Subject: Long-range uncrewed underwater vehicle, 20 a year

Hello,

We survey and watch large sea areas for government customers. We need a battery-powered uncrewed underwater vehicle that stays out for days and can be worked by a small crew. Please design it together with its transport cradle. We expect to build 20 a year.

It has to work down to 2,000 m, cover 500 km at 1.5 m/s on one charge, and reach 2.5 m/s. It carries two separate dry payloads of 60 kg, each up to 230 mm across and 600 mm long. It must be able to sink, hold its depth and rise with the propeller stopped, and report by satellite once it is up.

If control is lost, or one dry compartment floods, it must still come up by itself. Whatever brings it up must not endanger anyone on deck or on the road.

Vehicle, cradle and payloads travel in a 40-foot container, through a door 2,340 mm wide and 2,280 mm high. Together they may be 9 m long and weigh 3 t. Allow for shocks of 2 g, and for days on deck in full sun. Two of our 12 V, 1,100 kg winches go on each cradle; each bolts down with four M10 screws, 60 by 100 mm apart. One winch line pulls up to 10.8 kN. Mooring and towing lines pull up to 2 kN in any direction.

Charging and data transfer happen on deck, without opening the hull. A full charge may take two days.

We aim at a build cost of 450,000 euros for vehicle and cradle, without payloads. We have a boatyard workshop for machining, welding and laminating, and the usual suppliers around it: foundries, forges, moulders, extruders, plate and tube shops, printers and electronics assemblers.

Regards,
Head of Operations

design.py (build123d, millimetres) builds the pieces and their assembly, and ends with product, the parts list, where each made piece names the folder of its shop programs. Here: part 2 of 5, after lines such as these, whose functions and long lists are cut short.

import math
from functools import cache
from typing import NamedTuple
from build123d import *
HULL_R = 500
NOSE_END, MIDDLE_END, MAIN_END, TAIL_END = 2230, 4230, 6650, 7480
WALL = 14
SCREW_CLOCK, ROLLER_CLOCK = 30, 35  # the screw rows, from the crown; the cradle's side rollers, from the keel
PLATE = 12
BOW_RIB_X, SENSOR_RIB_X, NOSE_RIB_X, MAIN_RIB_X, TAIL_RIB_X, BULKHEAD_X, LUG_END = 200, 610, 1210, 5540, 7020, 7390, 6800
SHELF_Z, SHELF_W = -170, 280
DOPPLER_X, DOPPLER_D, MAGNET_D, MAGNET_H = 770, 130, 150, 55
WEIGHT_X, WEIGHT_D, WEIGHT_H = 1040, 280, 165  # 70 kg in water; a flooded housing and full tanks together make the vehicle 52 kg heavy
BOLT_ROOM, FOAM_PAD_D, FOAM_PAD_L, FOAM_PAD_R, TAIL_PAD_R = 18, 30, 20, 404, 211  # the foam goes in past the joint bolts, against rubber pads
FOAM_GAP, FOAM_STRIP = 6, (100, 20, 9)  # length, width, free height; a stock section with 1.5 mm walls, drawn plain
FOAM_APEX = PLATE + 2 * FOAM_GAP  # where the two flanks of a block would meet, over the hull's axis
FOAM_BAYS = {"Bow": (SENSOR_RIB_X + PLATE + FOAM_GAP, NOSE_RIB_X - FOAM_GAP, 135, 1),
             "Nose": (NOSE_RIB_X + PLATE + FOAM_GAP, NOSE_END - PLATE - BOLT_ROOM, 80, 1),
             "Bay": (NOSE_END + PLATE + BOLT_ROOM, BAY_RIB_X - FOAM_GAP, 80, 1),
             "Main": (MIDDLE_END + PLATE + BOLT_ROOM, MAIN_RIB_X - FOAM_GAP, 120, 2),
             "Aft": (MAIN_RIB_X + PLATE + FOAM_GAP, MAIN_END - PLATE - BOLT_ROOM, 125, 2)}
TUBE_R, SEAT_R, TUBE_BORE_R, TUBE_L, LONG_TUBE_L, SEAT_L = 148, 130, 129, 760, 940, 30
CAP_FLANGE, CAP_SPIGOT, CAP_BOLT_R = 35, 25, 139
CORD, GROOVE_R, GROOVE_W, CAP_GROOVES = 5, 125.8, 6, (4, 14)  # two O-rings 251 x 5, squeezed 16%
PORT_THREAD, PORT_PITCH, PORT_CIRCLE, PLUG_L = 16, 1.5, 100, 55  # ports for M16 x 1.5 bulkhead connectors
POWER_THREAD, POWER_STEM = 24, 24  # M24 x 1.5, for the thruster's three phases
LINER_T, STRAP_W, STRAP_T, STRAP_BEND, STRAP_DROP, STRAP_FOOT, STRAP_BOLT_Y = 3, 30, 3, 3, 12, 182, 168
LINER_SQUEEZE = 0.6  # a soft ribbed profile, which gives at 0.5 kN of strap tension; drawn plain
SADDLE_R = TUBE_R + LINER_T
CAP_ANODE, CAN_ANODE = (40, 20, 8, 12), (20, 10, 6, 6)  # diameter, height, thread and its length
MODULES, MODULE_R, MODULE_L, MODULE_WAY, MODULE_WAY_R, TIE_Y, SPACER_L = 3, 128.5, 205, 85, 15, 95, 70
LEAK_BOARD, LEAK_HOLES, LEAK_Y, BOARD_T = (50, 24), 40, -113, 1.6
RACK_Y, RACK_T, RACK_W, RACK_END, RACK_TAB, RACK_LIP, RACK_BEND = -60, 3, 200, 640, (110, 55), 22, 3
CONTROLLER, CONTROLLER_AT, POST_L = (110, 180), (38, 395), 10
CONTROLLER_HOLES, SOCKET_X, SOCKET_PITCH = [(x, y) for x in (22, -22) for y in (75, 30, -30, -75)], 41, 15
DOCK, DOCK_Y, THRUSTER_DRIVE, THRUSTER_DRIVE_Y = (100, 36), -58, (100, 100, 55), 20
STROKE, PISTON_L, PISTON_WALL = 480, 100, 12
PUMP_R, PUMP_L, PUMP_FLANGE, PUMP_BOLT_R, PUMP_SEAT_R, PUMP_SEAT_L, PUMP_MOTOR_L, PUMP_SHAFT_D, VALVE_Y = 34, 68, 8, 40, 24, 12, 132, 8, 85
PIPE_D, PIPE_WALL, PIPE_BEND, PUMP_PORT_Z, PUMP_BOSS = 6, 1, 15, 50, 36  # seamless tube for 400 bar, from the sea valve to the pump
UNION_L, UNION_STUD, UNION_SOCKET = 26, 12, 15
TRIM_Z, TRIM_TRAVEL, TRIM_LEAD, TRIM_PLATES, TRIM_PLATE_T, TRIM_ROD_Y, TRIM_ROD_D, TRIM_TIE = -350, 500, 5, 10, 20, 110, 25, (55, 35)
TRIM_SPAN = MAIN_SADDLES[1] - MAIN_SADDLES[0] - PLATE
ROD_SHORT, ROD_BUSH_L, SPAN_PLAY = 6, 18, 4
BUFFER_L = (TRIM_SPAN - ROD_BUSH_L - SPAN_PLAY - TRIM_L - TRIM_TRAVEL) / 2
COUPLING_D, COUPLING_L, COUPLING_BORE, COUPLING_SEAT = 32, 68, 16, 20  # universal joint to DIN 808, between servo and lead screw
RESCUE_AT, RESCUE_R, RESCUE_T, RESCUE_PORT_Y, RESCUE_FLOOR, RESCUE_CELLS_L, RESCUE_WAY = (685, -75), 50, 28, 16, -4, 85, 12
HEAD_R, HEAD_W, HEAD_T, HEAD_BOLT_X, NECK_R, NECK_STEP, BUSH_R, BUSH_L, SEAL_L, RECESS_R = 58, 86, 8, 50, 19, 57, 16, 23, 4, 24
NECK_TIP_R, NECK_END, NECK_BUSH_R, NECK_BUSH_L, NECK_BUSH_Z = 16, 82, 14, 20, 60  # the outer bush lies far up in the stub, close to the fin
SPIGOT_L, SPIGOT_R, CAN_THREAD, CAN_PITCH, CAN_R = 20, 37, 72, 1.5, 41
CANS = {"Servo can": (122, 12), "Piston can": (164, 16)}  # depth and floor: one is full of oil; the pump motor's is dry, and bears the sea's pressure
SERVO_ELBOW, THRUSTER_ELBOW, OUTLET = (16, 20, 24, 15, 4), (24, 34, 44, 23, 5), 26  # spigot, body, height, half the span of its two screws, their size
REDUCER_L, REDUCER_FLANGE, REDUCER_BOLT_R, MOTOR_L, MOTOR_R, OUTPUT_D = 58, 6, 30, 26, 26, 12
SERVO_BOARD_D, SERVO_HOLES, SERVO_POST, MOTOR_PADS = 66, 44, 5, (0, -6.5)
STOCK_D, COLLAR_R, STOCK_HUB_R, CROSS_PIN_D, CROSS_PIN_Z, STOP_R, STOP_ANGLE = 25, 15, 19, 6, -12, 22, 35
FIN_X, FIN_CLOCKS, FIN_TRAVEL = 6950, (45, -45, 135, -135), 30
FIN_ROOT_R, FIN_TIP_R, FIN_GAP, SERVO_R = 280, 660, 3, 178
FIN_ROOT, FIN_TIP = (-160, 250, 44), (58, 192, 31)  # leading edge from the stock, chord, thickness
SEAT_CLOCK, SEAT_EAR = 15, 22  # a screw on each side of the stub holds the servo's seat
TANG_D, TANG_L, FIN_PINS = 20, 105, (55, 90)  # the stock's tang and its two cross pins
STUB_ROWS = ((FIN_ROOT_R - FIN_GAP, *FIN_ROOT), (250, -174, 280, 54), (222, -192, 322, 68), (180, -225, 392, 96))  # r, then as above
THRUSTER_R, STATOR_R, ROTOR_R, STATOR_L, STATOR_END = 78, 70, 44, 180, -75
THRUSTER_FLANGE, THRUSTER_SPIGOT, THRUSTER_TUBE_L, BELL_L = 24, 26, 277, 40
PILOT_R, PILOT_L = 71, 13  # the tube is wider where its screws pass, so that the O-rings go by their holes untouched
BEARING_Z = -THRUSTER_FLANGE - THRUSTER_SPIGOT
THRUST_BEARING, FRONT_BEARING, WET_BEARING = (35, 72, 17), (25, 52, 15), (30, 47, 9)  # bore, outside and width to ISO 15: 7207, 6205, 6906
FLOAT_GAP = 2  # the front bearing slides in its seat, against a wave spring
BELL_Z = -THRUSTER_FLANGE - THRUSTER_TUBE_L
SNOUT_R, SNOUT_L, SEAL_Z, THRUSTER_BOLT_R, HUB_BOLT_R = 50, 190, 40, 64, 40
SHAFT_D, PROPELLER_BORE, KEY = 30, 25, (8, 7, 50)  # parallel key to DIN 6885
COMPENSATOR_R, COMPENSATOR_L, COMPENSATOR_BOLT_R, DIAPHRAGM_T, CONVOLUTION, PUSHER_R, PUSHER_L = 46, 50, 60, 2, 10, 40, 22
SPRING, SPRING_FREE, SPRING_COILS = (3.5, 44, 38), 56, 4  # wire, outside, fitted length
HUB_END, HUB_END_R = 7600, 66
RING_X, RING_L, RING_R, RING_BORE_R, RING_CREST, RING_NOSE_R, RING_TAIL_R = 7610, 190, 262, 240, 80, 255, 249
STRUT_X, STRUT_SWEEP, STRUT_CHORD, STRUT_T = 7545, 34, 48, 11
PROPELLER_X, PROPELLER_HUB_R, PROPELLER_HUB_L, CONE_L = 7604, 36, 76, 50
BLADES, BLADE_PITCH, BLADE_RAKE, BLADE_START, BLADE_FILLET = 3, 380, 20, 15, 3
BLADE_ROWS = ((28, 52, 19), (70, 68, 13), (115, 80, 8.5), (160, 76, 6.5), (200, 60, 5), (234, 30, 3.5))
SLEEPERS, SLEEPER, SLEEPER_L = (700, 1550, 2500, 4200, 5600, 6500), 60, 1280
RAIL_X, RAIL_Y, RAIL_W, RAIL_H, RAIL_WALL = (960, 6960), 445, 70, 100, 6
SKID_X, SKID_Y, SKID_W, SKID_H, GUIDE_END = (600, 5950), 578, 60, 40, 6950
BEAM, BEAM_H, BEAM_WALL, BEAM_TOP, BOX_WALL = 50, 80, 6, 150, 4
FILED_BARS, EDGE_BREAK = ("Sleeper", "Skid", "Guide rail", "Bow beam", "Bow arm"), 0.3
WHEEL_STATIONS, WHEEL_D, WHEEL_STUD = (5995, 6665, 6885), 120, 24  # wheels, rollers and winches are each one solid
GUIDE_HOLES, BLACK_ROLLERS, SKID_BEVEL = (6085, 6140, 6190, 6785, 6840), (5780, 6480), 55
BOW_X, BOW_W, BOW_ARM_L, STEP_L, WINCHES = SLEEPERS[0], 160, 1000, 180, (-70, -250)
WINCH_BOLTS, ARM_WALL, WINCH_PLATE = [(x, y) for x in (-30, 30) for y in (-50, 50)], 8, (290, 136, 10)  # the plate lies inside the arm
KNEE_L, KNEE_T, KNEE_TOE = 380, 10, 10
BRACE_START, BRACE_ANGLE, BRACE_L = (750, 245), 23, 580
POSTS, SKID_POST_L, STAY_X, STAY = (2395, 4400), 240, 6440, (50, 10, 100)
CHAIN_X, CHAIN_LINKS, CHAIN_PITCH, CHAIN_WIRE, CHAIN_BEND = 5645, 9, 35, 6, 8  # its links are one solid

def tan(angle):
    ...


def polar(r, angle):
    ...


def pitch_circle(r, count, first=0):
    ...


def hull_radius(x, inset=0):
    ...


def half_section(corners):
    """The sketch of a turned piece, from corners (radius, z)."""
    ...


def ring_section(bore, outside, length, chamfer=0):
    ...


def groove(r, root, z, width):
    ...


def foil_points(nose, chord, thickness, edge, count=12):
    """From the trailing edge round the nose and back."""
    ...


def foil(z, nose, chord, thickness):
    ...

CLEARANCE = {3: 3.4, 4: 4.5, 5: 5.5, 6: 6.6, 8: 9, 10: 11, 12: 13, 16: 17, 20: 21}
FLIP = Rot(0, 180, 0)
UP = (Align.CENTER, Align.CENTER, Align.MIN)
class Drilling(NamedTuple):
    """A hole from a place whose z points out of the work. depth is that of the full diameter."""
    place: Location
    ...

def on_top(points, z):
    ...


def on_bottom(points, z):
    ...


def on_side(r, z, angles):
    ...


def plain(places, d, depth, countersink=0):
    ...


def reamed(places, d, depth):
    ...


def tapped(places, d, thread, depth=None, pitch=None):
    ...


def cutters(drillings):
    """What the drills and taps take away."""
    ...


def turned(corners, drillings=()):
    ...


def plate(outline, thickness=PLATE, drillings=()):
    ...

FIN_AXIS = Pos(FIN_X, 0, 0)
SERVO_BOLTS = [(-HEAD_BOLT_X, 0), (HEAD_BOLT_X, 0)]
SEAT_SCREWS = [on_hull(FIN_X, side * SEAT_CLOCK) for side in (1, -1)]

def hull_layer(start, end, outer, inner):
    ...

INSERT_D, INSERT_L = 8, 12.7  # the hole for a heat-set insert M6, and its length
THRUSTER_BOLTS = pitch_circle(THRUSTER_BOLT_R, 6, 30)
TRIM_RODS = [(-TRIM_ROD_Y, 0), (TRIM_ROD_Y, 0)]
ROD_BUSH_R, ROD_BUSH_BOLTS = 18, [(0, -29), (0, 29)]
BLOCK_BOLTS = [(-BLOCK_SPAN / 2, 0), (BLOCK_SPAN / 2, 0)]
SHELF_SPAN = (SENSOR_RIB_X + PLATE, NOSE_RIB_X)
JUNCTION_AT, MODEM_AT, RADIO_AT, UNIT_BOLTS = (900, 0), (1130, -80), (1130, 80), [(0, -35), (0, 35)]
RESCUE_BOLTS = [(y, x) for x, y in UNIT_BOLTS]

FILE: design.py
def shelf_outline():
    with BuildSketch() as shelf:
        with Locations((SHELF_SPAN[0], 0)):
            Rectangle(SHELF_SPAN[1] - SHELF_SPAN[0], SHELF_W, align=(Align.MIN, Align.CENTER))
        with Locations((DOPPLER_X, 0), (WEIGHT_X, 0), JUNCTION_AT, MODEM_AT, RADIO_AT), Locations(UNIT_BOLTS):
            Circle(CLEARANCE[8] / 2, mode=Mode.SUBTRACT)
        with Locations((DOPPLER_X, 0), (WEIGHT_X, 0)):
            Circle(12, mode=Mode.SUBTRACT)
        with Locations(RESCUE_AT):
            SlotCenterToCenter(2 * RESCUE_PORT_Y, 34, rotation=90, mode=Mode.SUBTRACT)
            with Locations(RESCUE_BOLTS):
                Circle(CLEARANCE[8] / 2, mode=Mode.SUBTRACT)
    return shelf.face()


def foam_angle(bay):
    """Half the angle between a wedge's flanks. In a wedge's own axes they meet on the x axis."""
    return SCREW_CLOCK / FOAM_BAYS[bay][3]


def foam_reach(x, angle):
    """How far a flank runs toward the shell, if it leans by this angle from the middle of its block."""
    along, across = polar(FOAM_APEX, angle)
    return math.sqrt(hull_radius(x, WALL + FOAM_GAP) ** 2 - across**2) - along


def foam_section(bay):
    """(station, height) of a wedge; its outer corners follow the shell."""
    start, end, core, wedges = FOAM_BAYS[bay]
    stations = [end + (start - end) * k / 3 for k in range(4)]
    height = lambda x: polar(foam_reach(x, SCREW_CLOCK * (wedges == 1)), foam_angle(bay))[0]
    return [(start, core - FOAM_APEX), (end, core - FOAM_APEX), *((x, height(x)) for x in stations)]


def bay_foam_section():
    """(across, height) of a block in the parallel section, whose back has three facets."""
    start, _, core, _ = FOAM_BAYS["Bay"]
    (height, across), floor = polar(foam_reach(start, SCREW_CLOCK), SCREW_CLOCK), core - FOAM_APEX
    clock, r = math.degrees(math.atan2(across, height + FOAM_APEX)), hull_radius(start, WALL + FOAM_GAP)
    back = [polar(r, 90 - clock * share) for share in (1, 1 / 3, -1 / 3, -1)]
    return [(-floor * tan(SCREW_CLOCK), floor), (floor * tan(SCREW_CLOCK), floor), *((y, z - FOAM_APEX) for y, z in back)]


@cache
def make_foam(bay):
    half = HULL_R * tan(foam_angle(bay))
    with BuildPart() as block:
        with BuildSketch(Plane.XZ):
            Polygon(*foam_section(bay), align=None)
        extrude(amount=HULL_R, both=True)
        with BuildSketch(Plane.YZ):
            Polygon((0, 0), (half, HULL_R), (-half, HULL_R), align=None)
        extrude(amount=TAIL_END, mode=Mode.INTERSECT)
    return block.part


def make_bay_foam():
    start, end, *_ = FOAM_BAYS["Bay"]
    with BuildPart() as block:
        with BuildSketch(Plane.YZ.offset(start)):
            Polygon(*bay_foam_section(), align=None)
        extrude(amount=end - start)
    return block.part


def strip_places(bay, flanks, backs):
    """Where a wedge carries strips: two on each of these flanks, two along each of these edges of its back, and one on an end that faces a plain rib."""
    outline, (_, width, _), lean, places = foam_section(bay)[2:], FOAM_STRIP, tan(foam_angle(bay)), []
    (edge_y, edge_z), (inner_y, inner_z) = bay_foam_section()[2:4]
    for facet in (outline[:2], outline[2:]):
        for side in (1, -1):
            rear, front = (Vector(x, side * z * lean, z) for x, z in facet)
            middle, along = (front + rear) / 2, (rear - front).normalized()
            back = Vector(0, side * (inner_z - edge_z), edge_y - inner_y) if bay == "Bay" else along.cross(Vector(0, 1, 0))
            for sides, normal, inset in ((flanks, Vector(0, side, -lean), -width), (backs, back, width / 2)):
                if side in sides:
                    places.append(Plane(middle, x_dir=along, z_dir=normal).location * Pos(0, -side * inset))
    for (x, z), way, plain_rib in ((outline[-1], -1, bay in ("Bow", "Nose", "Aft")), (outline[0], 1, bay in ("Bow", "Bay", "Main"))):
        if plain_rib:
            places.append(Plane((x, 0, z - width), x_dir=(0, 1, 0), z_dir=(way, 0, 0)).location)
    return places


def make_foam_strip():
    with BuildPart() as strip:
        Box(*FOAM_STRIP, align=UP)
    return strip.part


def make_foam_pad():
    return turned(ring_section(0, FOAM_PAD_D, FOAM_PAD_L))


# A permanent magnet holds the weight until its coil cancels it. A transit screw secures it on the road, and is taken out through the keel before launch.
TRANSIT_SEAT, TRANSIT_BORE = 85, 25
DROP_WEIGHT = [(TRANSIT_BORE / 2, -WEIGHT_H), (WEIGHT_D / 2, -WEIGHT_H, 10), (WEIGHT_D / 2, 5, 3), (MAGNET_D / 2 + 0.5, 5, 2), (MAGNET_D / 2 + 0.5, 0),
               (CLEARANCE[10] / 2, 0), (CLEARANCE[10] / 2, -TRANSIT_SEAT), (TRANSIT_BORE / 2, -TRANSIT_SEAT)]
BLOCK_DRILLINGS = tapped(on_bottom(BLOCK_BOLTS, 0), 10, 18)


def make_drop_weight():
    return turned(DROP_WEIGHT)


def make_shelf():
    return plate(shelf_outline())


# ================================================================ pressure housings
CAP_BOLTS, TANK_BOLTS = pitch_circle(CAP_BOLT_R, 4, 45), pitch_circle(CAP_BOLT_R, 8, 22.5)  # a full tank's air pushes each cap out with 32 kN
TIES, LEAK_BOLTS = [(-TIE_Y, 0), (TIE_Y, 0)], [(-LEAK_HOLES / 2, LEAK_Y), (LEAK_HOLES / 2, LEAK_Y)]
SWITCHGEAR_Y, EAR_X = 65, 58
RACK_BOLTS = [(-35, RACK_Y + 35), (35, RACK_Y + 35)]
FRONT_PORTS, VALVE_PORTS, SWITCH_PORT = pitch_circle(PORT_CIRCLE, 12, 15), [(-30, 45), (30, 45)], (0, 10)
REAR_PORTS = [polar(PORT_CIRCLE, angle) for angle in (90, 55, 125, 20, 160, -40, -140, -170, -10)]  # thruster, four fins, switch, depth, vacuum, charging
PUMP_BOLTS, REDUCER_BOLTS = pitch_circle(PUMP_BOLT_R, 4, 45), pitch_circle(REDUCER_BOLT_R, 4, 45)
SEA_PORT, RELIEF_PORT, AIR_PORT = (0, -VALVE_Y), (0, VALVE_Y), (0, PORT_CIRCLE)
TANK_OUTLET = Pos(0, 45, -CAP_FLANGE) * FLIP


def ears(y):
    return [(-EAR_X, y), (EAR_X, y)]


def elbow_bolts(size):
    return [(0, -size[3]), (0, size[3])]


def elbow_drillings(place, size):
    """The two blind holes for a flanged elbow."""
    return tapped([place * bolt for bolt in on_top(elbow_bolts(size), 0)], size[4], 2 * size[4] - 0.5)


def anode_place(kind):
    """The liners insulate each housing from the frame, so each cap has its own anode; bare threads and screw seats bond the tube to its caps."""
    return on_bottom([(VALVE_Y, 0) if kind == "Drive cap" else (0, -52)], -CAP_FLANGE)[0]


def tube_section(name):
    """Each end has a seal seat with a lead-in of 18 degrees."""
    length, bore, _ = TUBES[name]
    seat = [(SEAT_R, SEAT_L), (bore, SEAT_L + 2)] if bore < SEAT_R else []
    end = [(TUBE_R, 0, 1), (SEAT_R + 1, 0), (SEAT_R, 3), *seat]
    return end + [(r, length - z, *c) for r, z, *c in end[::-1]]


# length, bore and the screws of each cap
TUBES = {"Housing tube": (TUBE_L, TUBE_BORE_R, CAP_BOLTS), "Long housing tube": (LONG_TUBE_L, TUBE_BORE_R, CAP_BOLTS), "Cylinder": (TUBE_L, SEAT_R, TANK_BOLTS)}


def tube_drillings(name):
    length, _, bolts = TUBES[name]
    return tapped(on_bottom(bolts, 0) + on_top(bolts, length), 6, 18)


SPIGOT_FIT = SEAT_R - 0.1  # on each sealed spigot, 0.05 of the play goes to the two anodic coats
CAP_RIM = [(TUBE_R, -CAP_FLANGE, 2), (TUBE_R, 0, 0.5), (SPIGOT_FIT, 0),
           *(corner for z in CAP_GROOVES for corner in groove(SPIGOT_FIT, GROOVE_R, z, GROOVE_W)), (SPIGOT_FIT, CAP_SPIGOT, 1)]
CAP = [(0, -CAP_FLANGE), *CAP_RIM, (0, CAP_SPIGOT)]


def can_spigot(z):
    """The thread, its relief and the O-ring groove that a servo's can goes on; its rim stops at z."""
    r, land = CAN_THREAD / 2, SPIGOT_R - 0.1
    return [(r, z - SPIGOT_L, 1), (r, z - 11), (r - 1.2, z - 11), (r - 1.2, z - 8), (land, z - 8, 0.5), *groove(land, SPIGOT_R - 1.6, z - 5.2, 2.8), (land, z)]


DRIVE_CAP = [(RECESS_R, -CAP_FLANGE - SPIGOT_L + 4), (RECESS_R, -CAP_FLANGE - SPIGOT_L, 0.5), *can_spigot(-CAP_FLANGE), *CAP_RIM,
             (PUMP_SEAT_R, CAP_SPIGOT, 1), (PUMP_SEAT_R, CAP_SPIGOT - PUMP_SEAT_L - 1), (20, CAP_SPIGOT - PUMP_SEAT_L - 1), (20, -CAP_FLANGE - SPIGOT_L + 4)]
WIRE_AT = (-29, 0)


def cap_drillings(kind):
    ports = lambda points, d=PORT_THREAD: tapped(on_bottom(points, -CAP_FLANGE), d, d + 6, CAP_FLANGE + CAP_SPIGOT, PORT_PITCH)
    inside = lambda points, d, thread: tapped(on_top(points, CAP_SPIGOT), d, thread)
    leak = inside(LEAK_BOLTS, 3, 8)
    bolts = TANK_BOLTS if kind in ("Drive cap", "Tank cap") else CAP_BOLTS
    union = tapped(on_top([SEA_PORT], CAP_SPIGOT), PORT_THREAD, UNION_STUD + 4, pitch=PORT_PITCH)
    return plain(on_bottom(bolts, -CAP_FLANGE), CLEARANCE[6], CAP_FLANGE) + tapped([anode_place(kind)], CAP_ANODE[2], CAP_ANODE[3] + 2) + {
        "Port cap": ports([(0, 0)]),
        "Service cap": ports([(0, 0)]) + leak + inside(TIES, 10, 20) + inside(ears(SWITCHGEAR_Y), 6, 14),
        "Front cap": ports([*FRONT_PORTS, *VALVE_PORTS, SWITCH_PORT]) + inside(RACK_BOLTS, 8, 16),
        "Rear cap": ports(REAR_PORTS[:1], POWER_THREAD) + ports(REAR_PORTS[1:]) + leak + inside(ears(THRUSTER_DRIVE_Y) + ears(DOCK_Y), 6, 14),
        "Drive cap": ports([SEA_PORT, RELIEF_PORT]) + union + inside(PUMP_BOLTS, 5, 14) + tapped(on_bottom(REDUCER_BOLTS, -CAP_FLANGE - SPIGOT_L), 4, 9),
        "Tank cap": ports([AIR_PORT]) + leak + inside(ears(0), 6, 14)
        + reamed([TANK_OUTLET], SERVO_ELBOW[0], CAP_FLANGE + CAP_SPIGOT) + elbow_drillings(TANK_OUTLET, SERVO_ELBOW)}[kind]


@cache
def make_cap(kind):
    return turned(DRIVE_CAP if kind == "Drive cap" else CAP, cap_drillings(kind))


LINER = ring_section(2 * TUBE_R, 2 * (SADDLE_R + LINER_SQUEEZE), STRAP_W)
SPACER = ring_section(11, 20, SPACER_L)


def make_tube(name):
    return turned(tube_section(name), tube_drillings(name))


def make_liner():
    return turned(LINER)


def make_spacer():
    return turned(SPACER)


def make_strap():
    r, foot = SADDLE_R + STRAP_T / 2, STRAP_T / 2 - STRAP_DROP
    with BuildPart() as strap:
        with BuildSketch():
            with BuildLine():
                CenterArc((0, 0), r, 0, 180)
                for side in (1, -1):
                    FilletPolyline((side * r, 0), (side * r, foot), (side * STRAP_FOOT, foot), radius=STRAP_BEND + STRAP_T / 2)
            trace(line_width=STRAP_T)
        extrude(amount=STRAP_W / 2, both=True)
        with Locations(Rot(-90, 0, 0)), Locations((-STRAP_BOLT_Y, 0, foot), (STRAP_BOLT_Y, 0, foot)):
            Cylinder(CLEARANCE[6] / 2, 2 * STRAP_T, mode=Mode.SUBTRACT)
    return strap.part


# What the rack carries: (across, along), its size (across, along, high), and half the span of its two M5 holes, which lie along the rack
RACK_UNITS = {"Contactor": ([(-62, 135), (62, 135)], (58, 70, 65), 25), "Charge contactor": ([(0, 135)], (58, 70, 65), 25), "Bus block": ([(-48, 235)], (85, 115, 60), 45),
              "Converter": ([(48, 235)], (85, 115, 40), 45), "Fuse block": ([(-57, 330)], (72, 60, 35), 20), "Emergency battery": ([(-57, 428)], (72, 115, 70), 45),
              "Navigator": ([(-28, 562)], (130, 130, 115), 50), "Computer": ([(66, 562)], (50, 130, 85), 50)}
RACK_START, RACK_NECK = CAP_SPIGOT, 90
CONTROLLER_POSTS = [(CONTROLLER_AT[0] + x, CONTROLLER_AT[1] - y) for x, y in CONTROLLER_HOLES]
RACK_HOLES = [((x, z + side * span), CLEARANCE[5]) for spots, _, span in RACK_UNITS.values() for x, z in spots for side in (1, -1)]
RACK_HOLES += [(spot, 4.2) for spot in CONTROLLER_POSTS]
# The controller's sockets, in rows from the front
SOCKET_ROWS = (("PACK 1", "PACK 2"), ("PACK 3", "PACK 4"), ("PAYLOAD 1", "PAYLOAD 2"), ("TANK 1", "TANK 2"), ("VALVE 1", "VALVE 2"), ("PUMP 1", "PUMP 2"),
               ("NOSE", "TRIM"), ("COIL DRIVES", "COIL CONVERTER"), ("INLET", "COIL CHARGE"), ("RESERVE", "DIVED"), ("NAVIGATOR", "COMPUTER"), ("STERN",))
CONTROLLER_SOCKETS = {name: (x, SOCKET_PITCH * ((len(SOCKET_ROWS) - 1) / 2 - k)) for k, row in enumerate(SOCKET_ROWS) for name, x in zip(row, (-SOCKET_X, SOCKET_X))}
RACK_LIPS = (RACK_NECK + 5, RACK_END - 20)
DISC_T = 10
DISC_DRILLINGS = tapped(on_top(ears(DOCK_Y), DISC_T), 6, DISC_T, DISC_T)
# All that runs between rack and rear cap goes through a docking connector, which mates as the cap is pushed home
DOCK_SOCKET_L = 40
DOCK_PLUG_L = TUBE_L - CAP_SPIGOT - RACK_END - DISC_T - DOCK_SOCKET_L


def make_rack():
    t, mid = RACK_T, RACK_BEND + RACK_T / 2
    floor, edge = RACK_Y - t / 2, RACK_W / 2 - t / 2
    with BuildPart() as rack:
        with BuildSketch(Plane.YZ):
            with BuildLine():
                FilletPolyline((RACK_Y + RACK_TAB[1], RACK_START + t / 2), (floor, RACK_START + t / 2), (floor, RACK_END - t / 2), (RACK_Y + RACK_TAB[1], RACK_END - t / 2), radius=mid)
            trace(line_width=t)
        extrude(amount=RACK_TAB[0] / 2, both=True)
        with BuildSketch(Plane.XY.offset(RACK_LIPS[0])):
            with BuildLine():
                FilletPolyline((-edge, RACK_Y + RACK_LIP), (-edge, floor), (edge, floor), (edge, RACK_Y + RACK_LIP), radius=mid)
            trace(line_width=t)
        extrude(amount=RACK_LIPS[1] - RACK_LIPS[0])
        add(cutters([Drilling(Pos(x, RACK_Y, z) * Rot(-90, 0, 0), d, t) for (x, z), d in RACK_HOLES]
                    + plain(on_top(RACK_BOLTS, RACK_START + t) + on_top(RACK_BOLTS, RACK_END), CLEARANCE[8], t)), mode=Mode.SUBTRACT)
    return rack.part


def rack_disc_outline():
    with BuildSketch() as disc:
        Circle(TUBE_BORE_R - 0.5)
        with BuildSketch(mode=Mode.SUBTRACT) as window:
            Circle(TUBE_BORE_R - 18)
            Rectangle(2 * TUBE_R, TUBE_R, align=(Align.CENTER, Align.MAX), mode=Mode.SUBTRACT)
            fillet(window.vertices(), 10)
        with Locations(RACK_BOLTS):
            Circle(CLEARANCE[8] / 2, mode=Mode.SUBTRACT)
    return disc.face()


def make_rack_disc():
    return plate(rack_disc_outline(), DISC_T, DISC_DRILLINGS)


def board_outline(size, holes, way):
    with BuildSketch() as board:
        RectangleRounded(*size, 2) if isinstance(size, tuple) else Circle(size / 2)
        with Locations(holes):
            Circle(1.6, mode=Mode.SUBTRACT)
        if way:
            Circle(way / 2, mode=Mode.SUBTRACT)
    return board.face()


# size, screw holes, and the way for leads through its middle
BOARD_POSTS = [(-SERVO_HOLES / 2, 0), (SERVO_HOLES / 2, 0)]
BOARDS = {"Leak board": (LEAK_BOARD, [(-LEAK_HOLES / 2, 0), (LEAK_HOLES / 2, 0)], 0), "Servo board": (SERVO_BOARD_D, BOARD_POSTS, 0),
          "Rescue board": (SERVO_BOARD_D, BOARD_POSTS, RESCUE_WAY), "Controller board": (CONTROLLER, CONTROLLER_HOLES, 0)}


@cache
def make_board(name):
    return plate(board_outline(*BOARDS[name]), BOARD_T)


# ================================================================ buoyancy unit and trim mass
# A cup that stops on the drive cap, round the pump. It rides on two PTFE bands, and its metal never meets the bore:
# that closes by 0.28 at full depth and by 0.41 in the proof test, which leaves the bands 0.06 and the lands 0.44.
PISTON_FIT, BAND_R, BAND_T, BAND_W, PISTON_GROOVE_R, PISTON_GROOVE_W = SEAT_R - 0.9, SEAT_R - 0.5, 2.5, 10, 126, 7
BAND_GROOVES, PISTON_GROOVES = ((z, PISTON_L - z - width) for z, width in ((6, BAND_W + 0.2), (22, PISTON_GROOVE_W)))
PISTON_RIM = sorted([(z, BAND_R - BAND_T, BAND_W + 0.2) for z in BAND_GROOVES] + [(z, PISTON_GROOVE_R, PISTON_GROOVE_W) for z in PISTON_GROOVES])
PISTON = [(0, PISTON_L - PISTON_WALL), (SEAT_R - PISTON_WALL, PISTON_L - PISTON_WALL, 3), (SEAT_R - PISTON_WALL, 0, 1), (PISTON_FIT, 0, 1),
          *(corner for z, root, width in PISTON_RIM for corner in groove(PISTON_FIT, root, z, width)), (PISTON_FIT, PISTON_L, 1), (0, PISTON_L)]
PIPE_LINE = [(0, -VALVE_Y, UNION_L - UNION_SOCKET), (0, -VALVE_Y, PUMP_PORT_Z), (0, UNION_SOCKET - UNION_L - PUMP_BOSS, PUMP_PORT_Z)]


def make_piston():
    return turned(PISTON)


def make_pressure_pipe():
    """z = 0 on the drive cap's inner face."""
    with BuildPart() as pipe:
        with BuildLine() as path:
            FilletPolyline(*PIPE_LINE, radius=PIPE_BEND)
        with BuildSketch(Plane(PIPE_LINE[0])):
            Circle(PIPE_D / 2)
            Circle(PIPE_D / 2 - PIPE_WALL, mode=Mode.SUBTRACT)
        sweep(path=path.wire())
    return pipe.part


TRIM_TIES, LEAD_NUT_BOLTS = [(-TRIM_TIE[0], TRIM_TIE[1]), (TRIM_TIE[0], -TRIM_TIE[1])], [(0, -30), (0, 30)]
TRIM_PLATE_HOLE = TRIM_ROD_D + 4
TRIM_ROD_L = TRIM_SPAN - ROD_SHORT
TRIM_ROD = ring_section(0, TRIM_ROD_D, TRIM_ROD_L, 1)
TRIM_ROD_DRILLINGS = tapped(on_top([(0, 0)], TRIM_ROD_L), 8, 16)
BUFFER = ring_section(TRIM_ROD_D, 40, BUFFER_L)
END_BUSH_R, END_BUSH_L, ROD_FLANGE_R, BUSH_FLANGE = HEAD_BOLT_X + 10, 20, 38, 8


def flanged_bush(flange_r, r, bore, length):
    """It goes through the front saddle from outside, and stands so far into the span; z = 0 under its flange."""
    return [(0, -BUSH_FLANGE), (flange_r, -BUSH_FLANGE, 1), (flange_r, 0), (r, 0), (r, PLATE + length, 1), (bore / 2, PLATE + length, 1), (bore / 2, PLATE - 2), (0, PLATE - 2)]


END_BUSH, ROD_BUSH = flanged_bush(END_BUSH_R, NECK_R, COUPLING_BORE + 0.2, END_BUSH_L), flanged_bush(ROD_FLANGE_R, ROD_BUSH_R, TRIM_ROD_D + 0.2, ROD_BUSH_L)
END_BUSH_DRILLINGS, ROD_BUSH_DRILLINGS = (plain(on_bottom(bolts, -BUSH_FLANGE), CLEARANCE[6], BUSH_FLANGE) for bolts in (SERVO_BOLTS, ROD_BUSH_BOLTS))
SLIDER_DRILLINGS = tapped(on_bottom(LEAD_NUT_BOLTS, 0), 6, TRIM_PLATE_T, TRIM_PLATE_T) + plain(on_top(TRIM_RODS, TRIM_PLATE_T), TRIM_ROD_D + 0.5, TRIM_PLATE_T)


def trim_outline(rod_hole=None):
    """The mass fills the keel under the two long housings."""
    side = [(100, -70), (160, -35), (160, 30), (70, 70)]
    with BuildSketch() as outline:
        Polygon(*side, *((-y, z) for y, z in side[::-1]), align=None)
        fillet(outline.vertices(), 20)
        Circle(22, mode=Mode.SUBTRACT)
        with Locations(TRIM_TIES):
            Circle(7.5, mode=Mode.SUBTRACT)
        if rod_hole:
            with Locations(TRIM_RODS):
                Circle(rod_hole / 2, mode=Mode.SUBTRACT)
    return outline.face()


def make_trim_plate():
    return plate(trim_outline(TRIM_PLATE_HOLE), TRIM_PLATE_T)


def make_trim_slider():
    return plate(trim_outline(), TRIM_PLATE_T, SLIDER_DRILLINGS)


def make_trim_rod():
    return turned(TRIM_ROD, TRIM_ROD_DRILLINGS)


def make_buffer():
    return turned(BUFFER)


def make_end_bush():
    return turned(END_BUSH, END_BUSH_DRILLINGS)


def make_rod_bush():
    return turned(ROD_BUSH, ROD_BUSH_DRILLINGS)


# ================================================================ rescue unit
RESCUE_PORTS = [(0, -RESCUE_PORT_Y), (0, RESCUE_PORT_Y)]  # the release coil's lead, the pressure switch
RESCUE_HEAD = [(0, RESCUE_FLOOR), (RECESS_R, RESCUE_FLOOR), (RECESS_R, -SPIGOT_L, 0.5), *can_spigot(0), (RESCUE_R, 0, 0.5), (RESCUE_R, RESCUE_T, 1), (0, RESCUE_T)]
RESCUE_DRILLINGS = (tapped(on_top(RESCUE_PORTS, RESCUE_T), PORT_THREAD, PORT_THREAD + 6, RESCUE_T - RESCUE_FLOOR, PORT_PITCH)
                    + tapped(on_top(RESCUE_BOLTS, RESCUE_T), 8, 16) + tapped(on_bottom(REDUCER_BOLTS, -SPIGOT_L), 4, 9))


def make_rescue_head():
    return turned(RESCUE_HEAD, RESCUE_DRILLINGS)


# ================================================================ servo, fin and stub
SEAL_END = BUSH_L + 2 * SEAL_L

SERVO_HEAD = [(RECESS_R, -SPIGOT_L, 0.5), *can_spigot(0), (HEAD_R, 0, 0.5), (HEAD_R, HEAD_T, 0.5), (NECK_R, HEAD_T), (NECK_R, NECK_STEP, 1),
              (NECK_TIP_R, NECK_STEP), (NECK_TIP_R, NECK_END, 0.5), (STOCK_D / 2 + 0.5, NECK_END), (STOCK_D / 2 + 0.5, NECK_BUSH_Z + NECK_BUSH_L),
              (NECK_BUSH_R, NECK_BUSH_Z + NECK_BUSH_L), (NECK_BUSH_R, NECK_STEP - 2), (NECK_BUSH_R + 0.5, NECK_STEP - 4), (NECK_BUSH_R + 0.5, SEAL_END),
              (BUSH_R, SEAL_END), (BUSH_R, 0, 0.5), (STOCK_HUB_R + 0.5, 0), (STOCK_HUB_R + 0.5, 2.5 - SPIGOT_L), (RECESS_R, 2.5 - SPIGOT_L)]
STOP_FLOOR = CROSS_PIN_Z + CROSS_PIN_D / 2 + 0.5
ENCODER_SLOT = (-26, 10)  # the centre of its end, and its width
HEAD_DRILLINGS = plain(on_bottom(SERVO_BOLTS, 0), CLEARANCE[6], HEAD_T) + tapped(on_bottom(REDUCER_BOLTS, -SPIGOT_L), 4, 9)
CAN_BORE_R = CAN_THREAD / 2 - 0.8
BUSH_BORE = STOCK_D + 0.2  # it closes by half of its play when it is pressed in
BUSH = ring_section(BUSH_BORE, 2 * BUSH_R + 0.08, BUSH_L, 0.5)
THRUST_WASHER = ring_section(STOCK_D + 0.4, 35, 2)
SOCKET_R = OUTPUT_D / 2 + 0.1  # the stock floats on the reducer's shaft, and hands it torque only
STOCK_FOOT = [(0, 7), (SOCKET_R, 7), (SOCKET_R, -17, 0.5), (STOCK_HUB_R, -17, 0.5), (STOCK_HUB_R, -7), (COLLAR_R, -7), (COLLAR_R, -2), (STOCK_D / 2, -2)]
FIN_Z, TRIM_SHAFT_END = FIN_ROOT_R - SERVO_R, NECK_END + 26
STOCK = [*STOCK_FOOT, (STOCK_D / 2, FIN_Z, 1), (TANG_D / 2 - 0.02, FIN_Z), (TANG_D / 2 - 0.02, FIN_Z + TANG_L, 1), (0, FIN_Z + TANG_L)]
CROSS_HOLE = reamed(on_side(STOCK_HUB_R, CROSS_PIN_Z, [0]), CROSS_PIN_D, 2 * STOCK_HUB_R)
STOCK_DRILLINGS = CROSS_HOLE + [hole for z in FIN_PINS for hole in reamed(on_side(TANG_D / 2, FIN_Z + z, [90]), 6, TANG_D)]
SPIGOT_END_R, TRIM_SHOULDER = COUPLING_BORE / 2 - 0.02, TRIM_SHAFT_END - COUPLING_SEAT
TRIM_SHAFT = [*STOCK_FOOT, (STOCK_D / 2, TRIM_SHOULDER, 1), (SPIGOT_END_R, TRIM_SHOULDER), (SPIGOT_END_R, TRIM_SHAFT_END, 0.5), (0, TRIM_SHAFT_END)]
TRIM_SHAFT_DRILLINGS = CROSS_HOLE + reamed(on_side(SPIGOT_END_R, TRIM_SHAFT_END - COUPLING_SEAT / 2, [90]), 5, COUPLING_BORE)
FIN_SPAN = FIN_TIP_R - FIN_ROOT_R
FIN_DRILLINGS = reamed(on_bottom([(0, 0)], 0), TANG_D, TANG_L + 2) + [hole for z in FIN_PINS for hole in reamed(on_side(FIN_ROOT[2] / 2, z, [90]), 6, FIN_ROOT[2])]
FIN_DRILLINGS += plain(on_top([(FIN_TIP[0] + share * FIN_TIP[1], 0) for share in (0.12, 0.78)], FIN_SPAN), 8, 6)


def make_servo_head():
    """The nose of the stock's cross pin swings in a pocket, whose two walls are the fin's hard stops."""
    with BuildPart() as head:
        revolve(half_section(SERVO_HEAD), Axis.Z)
        Box(3 * HEAD_R, HEAD_W, 3 * NECK_END, mode=Mode.INTERSECT)
        add(cutters(HEAD_DRILLINGS), mode=Mode.SUBTRACT)
        with BuildSketch():
            SlotCenterPoint((ENCODER_SLOT[0] / 2, 0), (ENCODER_SLOT[0], 0), ENCODER_SLOT[1])
        extrude(amount=-SPIGOT_L, mode=Mode.SUBTRACT)
        with BuildSketch(Plane.XY.offset(STOP_FLOOR)) as pocket:
            with BuildLine():
                CenterArc((0, 0), STOP_R, -STOP_ANGLE, 2 * STOP_ANGLE)
                Polyline(polar(STOP_R, STOP_ANGLE), (0, 0), polar(STOP_R, -STOP_ANGLE))
            make_face()
            offset(amount=CROSS_PIN_D / 2)
        extrude(pocket.sketch, -SPIGOT_L, dir=(0, 0, 1), mode=Mode.SUBTRACT)
    return head.part


def can_section(name):
    depth, floor = CANS[name]
    port = SERVO_ELBOW[0] / 2
    return [(port, -depth - floor, 0.5), (CAN_R, -depth - floor, 3), (CAN_R, 0, 0.5), (SPIGOT_R + 0.5, 0), (SPIGOT_R, -1.5), (SPIGOT_R, -9), (CAN_THREAD / 2, -10),
            (CAN_THREAD / 2, -SPIGOT_L - 3), (CAN_BORE_R, -SPIGOT_L - 3), (CAN_BORE_R, -depth), (port, -depth)]


def can_outlet(name):
    return Pos(0, 0, -sum(CANS[name])) * FLIP


CAN_ANODE_PLACE, OIL_SCREW_PLACE = (can_outlet("Servo can") * Pos(-24, y) for y in (14, -14))


def can_drillings(name):
    holes, floor = elbow_drillings(can_outlet(name), SERVO_ELBOW), CANS[name][1]
    if name == "Servo can":
        holes += tapped([CAN_ANODE_PLACE], CAN_ANODE[2], CAN_ANODE[3] + 1, floor - 3) + tapped([OIL_SCREW_PLACE], 6, floor, floor)
    return holes


def make_can(name):
    return turned(can_section(name), can_drillings(name))


def make_bush():
    return turned(BUSH)


def make_thrust_washer():
    return turned(THRUST_WASHER)


def make_fin_stock():
    return turned(STOCK, STOCK_DRILLINGS)


def make_trim_shaft():
    return turned(TRIM_SHAFT, TRIM_SHAFT_DRILLINGS)


def make_fin():
    with BuildPart() as fin:
        loft([foil(0, *FIN_ROOT), foil(FIN_SPAN, *FIN_TIP)], ruled=True)
        add(cutters(FIN_DRILLINGS), mode=Mode.SUBTRACT)
    return fin.part


STUB_INSERTS = [Pos(x, 0, math.ceil(hull_radius(FIN_X + x)) + 2) * FLIP for x, _ in SERVO_BOLTS]


def make_stub():
    with BuildPart() as stub:
        loft([foil(*row) for row in STUB_ROWS])
        add(FIN_AXIS.inverse() * hull_layer(FIN_X - 260, FIN_X + 220, 0, 110), mode=Mode.SUBTRACT)
        Cylinder(NECK_R + 0.15, SERVO_R + NECK_STEP + 1, align=UP, mode=Mode.SUBTRACT)
        Cylinder(NECK_TIP_R + 0.15, SERVO_R + NECK_END + 1, align=UP, mode=Mode.SUBTRACT)
        Cylinder(STOCK_D / 2 + 0.5, FIN_ROOT_R, align=UP, mode=Mode.SUBTRACT)
        with Locations(STUB_INSERTS):
            Cylinder(INSERT_D / 2, 2 * (INSERT_L + 2), mode=Mode.SUBTRACT)
    return stub.part


SEAT_INSERTS = [FIN_AXIS.inverse() * place * Pos(0, 0, -WALL - 0.5) for place in SEAT_SCREWS]


def make_servo_seat():
    with BuildPart() as seat:
        with BuildSketch(Plane.XY.offset(SERVO_R + HEAD_T)):
            SlotOverall(2 * HEAD_R + 4, HEAD_W)
            SlotCenterToCenter(2 * abs(SEAT_INSERTS[0].position.Y), SEAT_EAR, rotation=90)
            Circle(NECK_R + 0.15, mode=Mode.SUBTRACT)
            with Locations(SERVO_BOLTS):
                Circle(CLEARANCE[6] / 2, mode=Mode.SUBTRACT)
        extrude(amount=50)
        add(FIN_AXIS.inverse() * hull_layer(FIN_X - 100, FIN_X + 100, -60, WALL + 0.05), mode=Mode.SUBTRACT)
        with Locations(SEAT_INSERTS):
            Cylinder(INSERT_D / 2, 2 * (INSERT_L + 2), mode=Mode.SUBTRACT)
    return seat.part


# ================================================================ thruster
STATOR_FIT, PILOT_FIT = STATOR_R - 0.08, PILOT_R - 0.08
THRUSTER_GROOVE, RETAINER_T, RETAINER_BORE, RETAINER_BOLTS = (THRUSTER_SPIGOT - 7, 4), 5, 64, pitch_circle(45, 4)
THRUSTER_LAND = [(PILOT_FIT, 0), (PILOT_FIT, PILOT_L - 0.5, 0.5), (STATOR_FIT, PILOT_L - 0.5), *groove(STATOR_FIT, STATOR_R - 2.4, *THRUSTER_GROOVE), (STATOR_FIT, THRUSTER_SPIGOT, 1)]
HUB_BOLTS, COMPENSATOR_BOLTS = pitch_circle(HUB_BOLT_R, 4), pitch_circle(COMPENSATOR_BOLT_R, 4, 45)
TUBE_SCREW_ANGLES, TUBE_SCREW_INSET = (45, 135, 225, 315), 7.5
THRUST_BORE_Z = BEARING_Z + 2 * THRUST_BEARING[2]
SNOUT = [(THRUST_BEARING[1] / 2, BEARING_Z, 0.5), *((r, -THRUSTER_FLANGE - z, *c) for r, z, *c in THRUSTER_LAND[::-1]),
         (THRUSTER_R, -THRUSTER_FLANGE), (THRUSTER_R, 0, 1), (SNOUT_R, 0), (SNOUT_R, SNOUT_L, 1), (WET_BEARING[1] / 2, SNOUT_L, 0.5),
         (WET_BEARING[1] / 2, SNOUT_L - WET_BEARING[2]), (20, SNOUT_L - WET_BEARING[2]), (20, SEAL_Z + 10), (22.5, SEAL_Z + 10), (22.5, SEAL_Z, 1),
         (32, SEAL_Z), (32, THRUST_BORE_Z), (THRUST_BEARING[1] / 2, THRUST_BORE_Z)]
SNOUT_DRILLINGS = (tapped(on_top(THRUSTER_BOLTS, 0), 8, 16) + tapped(on_top(HUB_BOLTS, SNOUT_L), 6, 16) + tapped(on_bottom(RETAINER_BOLTS, BEARING_Z), 5, 12)
                   + tapped(on_side(PILOT_R, -THRUSTER_FLANGE - TUBE_SCREW_INSET, TUBE_SCREW_ANGLES), 5, 11))
THRUSTER_MOUTH = [(THRUSTER_R, 0), (PILOT_R, 0, 0.5), (PILOT_R, PILOT_L), (STATOR_R, PILOT_L + 3)]
THRUSTER_TUBE = THRUSTER_MOUTH[::-1] + [(r, THRUSTER_TUBE_L - z, *c) for r, z, *c in THRUSTER_MOUTH]
TUBE_SCREWS = [on_side(THRUSTER_R, z, TUBE_SCREW_ANGLES) for z in (THRUSTER_TUBE_L - TUBE_SCREW_INSET, TUBE_SCREW_INSET)]
THRUSTER_TUBE_DRILLINGS = plain(TUBE_SCREWS[0] + TUBE_SCREWS[1], CLEARANCE[5], THRUSTER_R - STATOR_R + 1, countersink=11.8)
FLOAT_R, FLOAT_Z = FRONT_BEARING[1] / 2 + 0.01, THRUSTER_SPIGOT - FRONT_BEARING[2] - FLOAT_GAP
BELL = [(0, -10), (COMPENSATOR_R, -10), (COMPENSATOR_R, -BELL_L, 1), (THRUSTER_R, -BELL_L, 3), (THRUSTER_R, 0), *THRUSTER_LAND,
        (FLOAT_R, THRUSTER_SPIGOT, 0.5), (FLOAT_R, FLOAT_Z), (22, FLOAT_Z), (22, 1), (0, 1)]
BELL_FLAT, OIL_WAYS = 6, [(0, 39), (0, -39)]
BELL_PORTS = on_side(THRUSTER_R - BELL_FLAT, -BELL_L / 2, (90, 270))
BELL_DRILLINGS = (tapped(on_bottom(COMPENSATOR_BOLTS, -BELL_L), 5, 12) + tapped(on_side(PILOT_R, TUBE_SCREW_INSET, TUBE_SCREW_ANGLES), 5, 11)
                  + plain(on_top(OIL_WAYS, THRUSTER_SPIGOT), 20, THRUSTER_SPIGOT + 10)
                  + reamed(BELL_PORTS[:1], THRUSTER_ELBOW[0], 29) + elbow_drillings(BELL_PORTS[0], THRUSTER_ELBOW) + tapped(BELL_PORTS[1:], PORT_THREAD, 20, 28, PORT_PITCH))
COMPENSATOR_CAP = [(6, -COMPENSATOR_L), (COMPENSATOR_R + 5, -COMPENSATOR_L, 3), (COMPENSATOR_R + 5, -10), (COMPENSATOR_BOLT_R + 9, -10, 1), (COMPENSATOR_BOLT_R + 9, 0),
                   (COMPENSATOR_R + 8, 0), (COMPENSATOR_R + 8, -1.6), (COMPENSATOR_R, -1.6), (COMPENSATOR_R, 9 - COMPENSATOR_L),
                   (SPRING[1] / 2 + 0.3, 9 - COMPENSATOR_L), (SPRING[1] / 2 + 0.3, 6 - COMPENSATOR_L), (6, 6 - COMPENSATOR_L)]
COMPENSATOR_DRILLINGS = plain(on_bottom(COMPENSATOR_BOLTS, -10), CLEARANCE[5], 10)
PUSHER_T = COMPENSATOR_L - 6 - SPRING[2] - DIAPHRAGM_T
PUSHER = [(0, -PUSHER_T), (SPRING[1] / 2 + 0.5, -PUSHER_T), (SPRING[1] / 2 + 0.5, -PUSHER_L, 1), (PUSHER_R, -PUSHER_L, 1), (PUSHER_R, 0, 1.5), (0, 0)]
PROPELLER_Z = PROPELLER_X - BULKHEAD_X
SHAFT_START, SHAFT_END = BELL_Z + THRUSTER_SPIGOT - FRONT_BEARING[2] - 1, PROPELLER_Z + PROPELLER_HUB_L - 8
ROTOR_BORE, LOCKNUT_END = 40, THRUST_BORE_Z + 12
ROTOR_FIT, SHAFT_FIT = ROTOR_BORE / 2 - 0.03, SHAFT_D / 2 - 0.02  # play for retaining compound, under the rotor and the ceramic bearing
SHAFT = [(0, SHAFT_START), (FRONT_BEARING[0] / 2, SHAFT_START, 0.5), (FRONT_BEARING[0] / 2, BELL_Z + THRUSTER_SPIGOT), (16, BELL_Z + THRUSTER_SPIGOT), (16, STATOR_END - STATOR_L),
         (ROTOR_FIT, STATOR_END - STATOR_L, 1), (ROTOR_FIT, STATOR_END), (22.5, STATOR_END), (22.5, BEARING_Z), (THRUST_BEARING[0] / 2, BEARING_Z),
         *groove(THRUST_BEARING[0] / 2, 16.3, THRUST_BORE_Z - 2, 3), (THRUST_BEARING[0] / 2, LOCKNUT_END, 1), (SHAFT_FIT, LOCKNUT_END), (SHAFT_FIT, PROPELLER_Z, 0.5),
         (PROPELLER_BORE / 2 - 0.01, PROPELLER_Z), (PROPELLER_BORE / 2 - 0.01, SHAFT_END, 1), (0, SHAFT_END)]
SHAFT_DRILLINGS = tapped(on_top([(0, 0)], SHAFT_END), 10, 22)
KEY_PLACE = on_side(PROPELLER_BORE / 2 - 4, PROPELLER_Z + 8 + KEY[2] / 2, [0])[0]


def make_snout():
    return turned(SNOUT, SNOUT_DRILLINGS)


def make_thruster_tube():
    return turned(THRUSTER_TUBE, THRUSTER_TUBE_DRILLINGS)


def retainer_outline():
    with BuildSketch() as retainer:
        Circle(math.hypot(*RETAINER_BOLTS[0]) + 8)
        Circle(RETAINER_BORE / 2, mode=Mode.SUBTRACT)
        with Locations(RETAINER_BOLTS):
            Circle(CLEARANCE[5] / 2, mode=Mode.SUBTRACT)
    return retainer.face()


def make_thrust_retainer():
    return plate(retainer_outline(), RETAINER_T)


def make_compensator_cap():
    return turned(COMPENSATOR_CAP, COMPENSATOR_DRILLINGS)


def make_pusher():
    return turned(PUSHER)


def make_compensator_spring():
    wire, outside, fitted = SPRING
    return turned(ring_section(outside - 2 * wire, outside, fitted))


def make_bell():
    with BuildPart() as bell:
        revolve(half_section(BELL), Axis.Z)
        with Locations(BELL_PORTS):
            Box(BELL_L, THRUSTER_R, 2 * BELL_FLAT, align=UP, mode=Mode.SUBTRACT)
        add(cutters(BELL_DRILLINGS), mode=Mode.SUBTRACT)
    return bell.part


def make_shaft():
    with BuildPart() as shaft:
        revolve(half_section(SHAFT), Axis.Z)
        add(cutters(SHAFT_DRILLINGS), mode=Mode.SUBTRACT)
        with BuildSketch(Plane(KEY_PLACE)):
            SlotOverall(KEY[2], KEY[0])
        extrude(amount=KEY[1], mode=Mode.SUBTRACT)
    return shaft.part


# ================================================================ stern; z is the station
HUB_START_R, HUB_FLOOR, HUB_SEAT = hull_radius(TAIL_END), BULKHEAD_X + SNOUT_L, HUB_END - 7
HUB_LIP_R = math.floor(hull_radius(TAIL_END, WALL))
STERN_HUB = [(SNOUT_R + 0.05, TAIL_END - 12, 1), (HUB_LIP_R, TAIL_END - 12, 1), (HUB_LIP_R, TAIL_END), (HUB_START_R, TAIL_END, 0.5), (HUB_END_R, HUB_END, 0.5),
             (HUB_BOLT_R + 7, HUB_END, 0.5), (HUB_BOLT_R + 7, HUB_SEAT), (20, HUB_SEAT), (20, HUB_FLOOR), (SNOUT_R + 0.05, HUB_FLOOR)]
HUB_DRILLINGS = plain(on_top(HUB_BOLTS, HUB_SEAT), CLEARANCE[6], HUB_SEAT - HUB_FLOOR)
HUB_TAPER = (HUB_END_R - HUB_START_R) / (HUB_END - TAIL_END)
RING_EDGE = 2.5
RING_TAPER = (RING_BORE_R - RING_NOSE_R + RING_EDGE) / (RING_CREST - RING_EDGE)
STRUT_ROOT_R = HUB_START_R + HUB_TAPER * (STRUT_X - TAIL_END)
STRUT_RISE = (RING_BORE_R - 0.15 + RING_TAPER * (STRUT_X - RING_X - RING_CREST) - STRUT_ROOT_R) / (1 - RING_TAPER * tan(STRUT_SWEEP))
STRUT_L = math.hypot(STRUT_RISE, STRUT_RISE * tan(STRUT_SWEEP))
STRUT_MITRES = [-STRUT_SWEEP + math.degrees(math.atan(-taper)) for taper in (HUB_TAPER, RING_TAPER)]
STRUT_SECTION = foil_points(-STRUT_CHORD / 2, STRUT_CHORD, STRUT_T, 2.4)
END_CONE = [(5.5, -6), (PROPELLER_BORE / 2 - 0.05, -6, 0.5), (PROPELLER_BORE / 2 - 0.05, 0), (PROPELLER_HUB_R, 0), (PROPELLER_HUB_R - 3, 14),
            (PROPELLER_HUB_R - 11, 32), (12, CONE_L), (9, CONE_L), (9, 30), (5.5, 30)]


def make_stern_hub():
    return turned(STERN_HUB, HUB_DRILLINGS)


def make_end_cone():
    return turned(END_CONE)


def make_strut():
    with BuildPart() as strut:
        with BuildSketch():
            Polygon(*STRUT_SECTION, align=None)
        extrude(amount=2 * STRUT_L, both=True)
        split(bisect_by=Plane((0, 0, 0), z_dir=(tan(STRUT_MITRES[0]), 0, 1)))
        split(bisect_by=Plane((0, 0, STRUT_L), z_dir=(tan(STRUT_MITRES[1]), 0, 1)), keep=Keep.BOTTOM)
    return strut.part


def make_ring():
    """A foil section, thickest at the mould's parting."""
    nose, tail = RING_EDGE, RING_L - RING_EDGE
    with BuildPart() as ring:
        with BuildSketch(Plane.XZ):
            with BuildLine():
                ThreePointArc((RING_NOSE_R - RING_EDGE, nose), (RING_NOSE_R, 0), (RING_NOSE_R + RING_EDGE, nose))
                SagittaArc((RING_NOSE_R + RING_EDGE, nose), (RING_R, RING_CREST), -0.6)
                SagittaArc((RING_R, RING_CREST), (RING_TAIL_R + RING_EDGE, tail), -1.8)
                ThreePointArc((RING_TAIL_R + RING_EDGE, tail), (RING_TAIL_R, RING_L), (RING_TAIL_R - RING_EDGE, tail))
                Polyline((RING_TAIL_R - RING_EDGE, tail), (RING_BORE_R, RING_CREST), (RING_NOSE_R - RING_EDGE, nose))
            make_face()
        revolve(axis=Axis.Z)
    return ring.part


def blade_row(r, chord, thickness):
    """Half the width, the slope and half the depth of a blade's section, and its height on the hub."""
    angle = min(math.atan(BLADE_PITCH / (2 * math.pi * r)), math.radians(50))
    return chord / 2 * math.cos(angle), -math.tan(angle), thickness / 2 / math.cos(angle), PROPELLER_HUB_L / 2 + (r - BLADE_ROWS[0][0]) * tan(BLADE_RAKE)


def blade_section(r, chord, thickness):
    half, slope, depth, z = blade_row(r, chord, thickness)
    points = [Vector(r, u * half, z + u * half * slope + v * depth * (1 + 0.25 * u)) for u, v in pitch_circle(1, 12, 90)]
    return Face(Wire([Edge.make_spline(points, periodic=True, parameters=list(range(13)))]))


def propeller_casting():
    with BuildPart() as casting:
        Cylinder(PROPELLER_HUB_R, PROPELLER_HUB_L, align=UP)
        blade = loft([blade_section(*row) for row in BLADE_ROWS], mode=Mode.PRIVATE)
        with PolarLocations(0, BLADES, BLADE_START):
            add(blade)
        roots = casting.faces().filter_by(GeomType.CYLINDER).edges().filter_by(GeomType.BSPLINE)
        fillet(roots, BLADE_FILLET)
    return casting.part


KEYWAY_TOP = PROPELLER_BORE / 2 + 3.3


def make_propeller():
    with BuildPart() as propeller:
        add(propeller_casting())
        with BuildSketch():
            Circle(PROPELLER_BORE / 2)
            Rectangle(KEYWAY_TOP, KEY[0], align=(Align.MIN, Align.CENTER))
        extrude(amount=PROPELLER_HUB_L, mode=Mode.SUBTRACT)
    return propeller.part


# ================================================================ cradle
RAIL_TOP = SLEEPER + RAIL_H
# width, height, wall, length
BARS = {"Sleeper": (SLEEPER, SLEEPER, BOX_WALL, SLEEPER_L), "Roller beam": (BEAM, BEAM_H, BEAM_WALL, 2 * RAIL_Y),
        "Skid post": (SLEEPER, SLEEPER, BOX_WALL, SKID_POST_L), "Bow brace": (SKID_W, SKID_H, BOX_WALL, BRACE_L),
        "Skid": (SKID_W, SKID_H, BOX_WALL, SKID_X[1] - SKID_X[0]), "Guide rail": (SKID_W, SKID_H, BOX_WALL, GUIDE_END - SKID_X[1]),
        "Bow beam": (BOW_W, RAIL_H, BOX_WALL, 2 * RAIL_Y + RAIL_W), "Bow step": (BOW_W, RAIL_H, BOX_WALL, STEP_L), "Bow arm": (BOW_W, SLEEPER, ARM_WALL, BOW_ARM_L)}
BOW_ARM_X = BOW_X - SLEEPER / 2 - BOW_ARM_L
WINCH_PLACES = [Pos(y, SLEEPER / 2, x + u - BOW_ARM_X) * Rot(-90, 0, 0) for x in WINCHES for u, y in WINCH_BOLTS]
WINCH_MIDDLE = sum(WINCHES) / 2
CHAIN_JOINTS = [Vector()]
for k in range(CHAIN_LINKS):
    CHAIN_JOINTS.append(CHAIN_JOINTS[-1] + Vector(polar(CHAIN_PITCH, CHAIN_BEND * (k - (CHAIN_LINKS - 1) / 2))))
CHAIN_BOLTS = [a + (b - a) * (CHAIN_WIRE - 1) / CHAIN_PITCH for a, b in (CHAIN_JOINTS[:2], CHAIN_JOINTS[:-3:-1])]
BAR_DRILLINGS = {"Skid": plain([Pos(SKID_W / 2, 0, CHAIN_X + bolt.X - SKID_X[0]) * Rot(0, 90, 0) for bolt in CHAIN_BOLTS], CLEARANCE[8], SKID_W),
                 "Guide rail": plain([Pos(SKID_W / 2, 0, x - SKID_X[1]) * Rot(0, 90, 0) for x in (*WHEEL_STATIONS, STAY_X)], CLEARANCE[8], SKID_W)
                 + plain([Pos(0, SKID_H / 2, x - SKID_X[1]) * Rot(-90, 0, 0) for x in GUIDE_HOLES], CLEARANCE[8], BOX_WALL),
                 "Bow arm": plain(WINCH_PLACES, CLEARANCE[10], ARM_WALL) + plain([place * Pos(0, 0, -SLEEPER) * FLIP for place in WINCH_PLACES], 20, ARM_WALL)}


@cache
def make_bar(name):
    width, height, wall, length = BARS[name]
    with BuildPart() as bar:
        with BuildSketch() as section:
            Rectangle(width, height)
            Rectangle(width - 2 * wall, height - 2 * wall, mode=Mode.SUBTRACT)
        extrude(amount=length)
        if name == "Skid":  # its nose is cut back underneath
            extrude(section.sketch, -height)
            split(bisect_by=Plane((0, 0, 0), z_dir=(0, tan(SKID_BEVEL), 1)))
        if name in FILED_BARS:
            ends = bar.faces().sort_by(Axis.Z)
            chamfer(ends[0].edges() + ends[-1].edges(), EDGE_BREAK)
        if name in BAR_DRILLINGS:
            add(cutters(BAR_DRILLINGS[name]), mode=Mode.SUBTRACT)
    return bar.part


def make_cradle_rail():
    with BuildPart() as rail:
        with BuildSketch():
            Rectangle(RAIL_H, RAIL_W, align=(Align.CENTER, Align.MIN))
            with Locations((0, RAIL_WALL)):
                Rectangle(RAIL_H - 2 * RAIL_WALL, RAIL_W, align=(Align.CENTER, Align.MIN), mode=Mode.SUBTRACT)
        extrude(amount=RAIL_X[1] - RAIL_X[0])
        chamfer(rail.faces().filter_by(Axis.Z).edges(), EDGE_BREAK)
    return rail.part


BRACE = Pos(*BRACE_START) * Rot(0, 0, BRACE_ANGLE)


def bow_gusset_outline():
    """It lies along the brace."""
    front, edge = BOW_X - BOW_W / 2, RAIL_Y + 10
    with BuildSketch() as gusset:
        with Locations((front, edge)):
            Rectangle(2 * BRACE_L, edge - BRACE_START[1] - SKID_W / 2, align=(Align.MIN, Align.MAX))
        with Locations(BRACE * Pos(-10, SKID_W / 2)):
            Rectangle(4 * BRACE_L, BRACE_L, align=(Align.MIN, Align.MAX), mode=Mode.SUBTRACT)
    return gusset.face()


def bow_knee_outline():
    """It stands over a side wall of the bow arm, and hands the winches' moment to the bow beam."""
    with BuildSketch() as knee:
        Polygon((0, 0), (0, RAIL_H), (-KNEE_TOE, RAIL_H), (-KNEE_L, KNEE_TOE), (-KNEE_L, 0), align=None)
    return knee.face()


def winch_plate_outline():
    with BuildSketch() as backing:
        RectangleRounded(*WINCH_PLATE[:2], 10)
        with Locations([(x - WINCH_MIDDLE, 0) for x in WINCHES]), Locations(WINCH_BOLTS):
            Circle(CLEARANCE[10] / 2, mode=Mode.SUBTRACT)
    return backing.face()


def filed_plate(outline, thickness):
    with BuildPart() as part:
        extrude(outline, thickness, dir=(0, 0, 1))
        chamfer(part.faces().filter_by(Axis.Z).edges(), EDGE_BREAK)
    return part.part


def make_bow_knee():
    return filed_plate(bow_knee_outline(), KNEE_T)


def make_winch_plate():
    return plate(winch_plate_outline(), WINCH_PLATE[2])


def rail_gusset_outline():
    depth, half = RAIL_W - RAIL_WALL, RAIL_H / 2 - RAIL_WALL
    with BuildSketch() as gusset:
        Polygon((0, -half), (10, -half), (depth, half - 10), (depth, half), (0, half), align=None)
    return gusset.face()
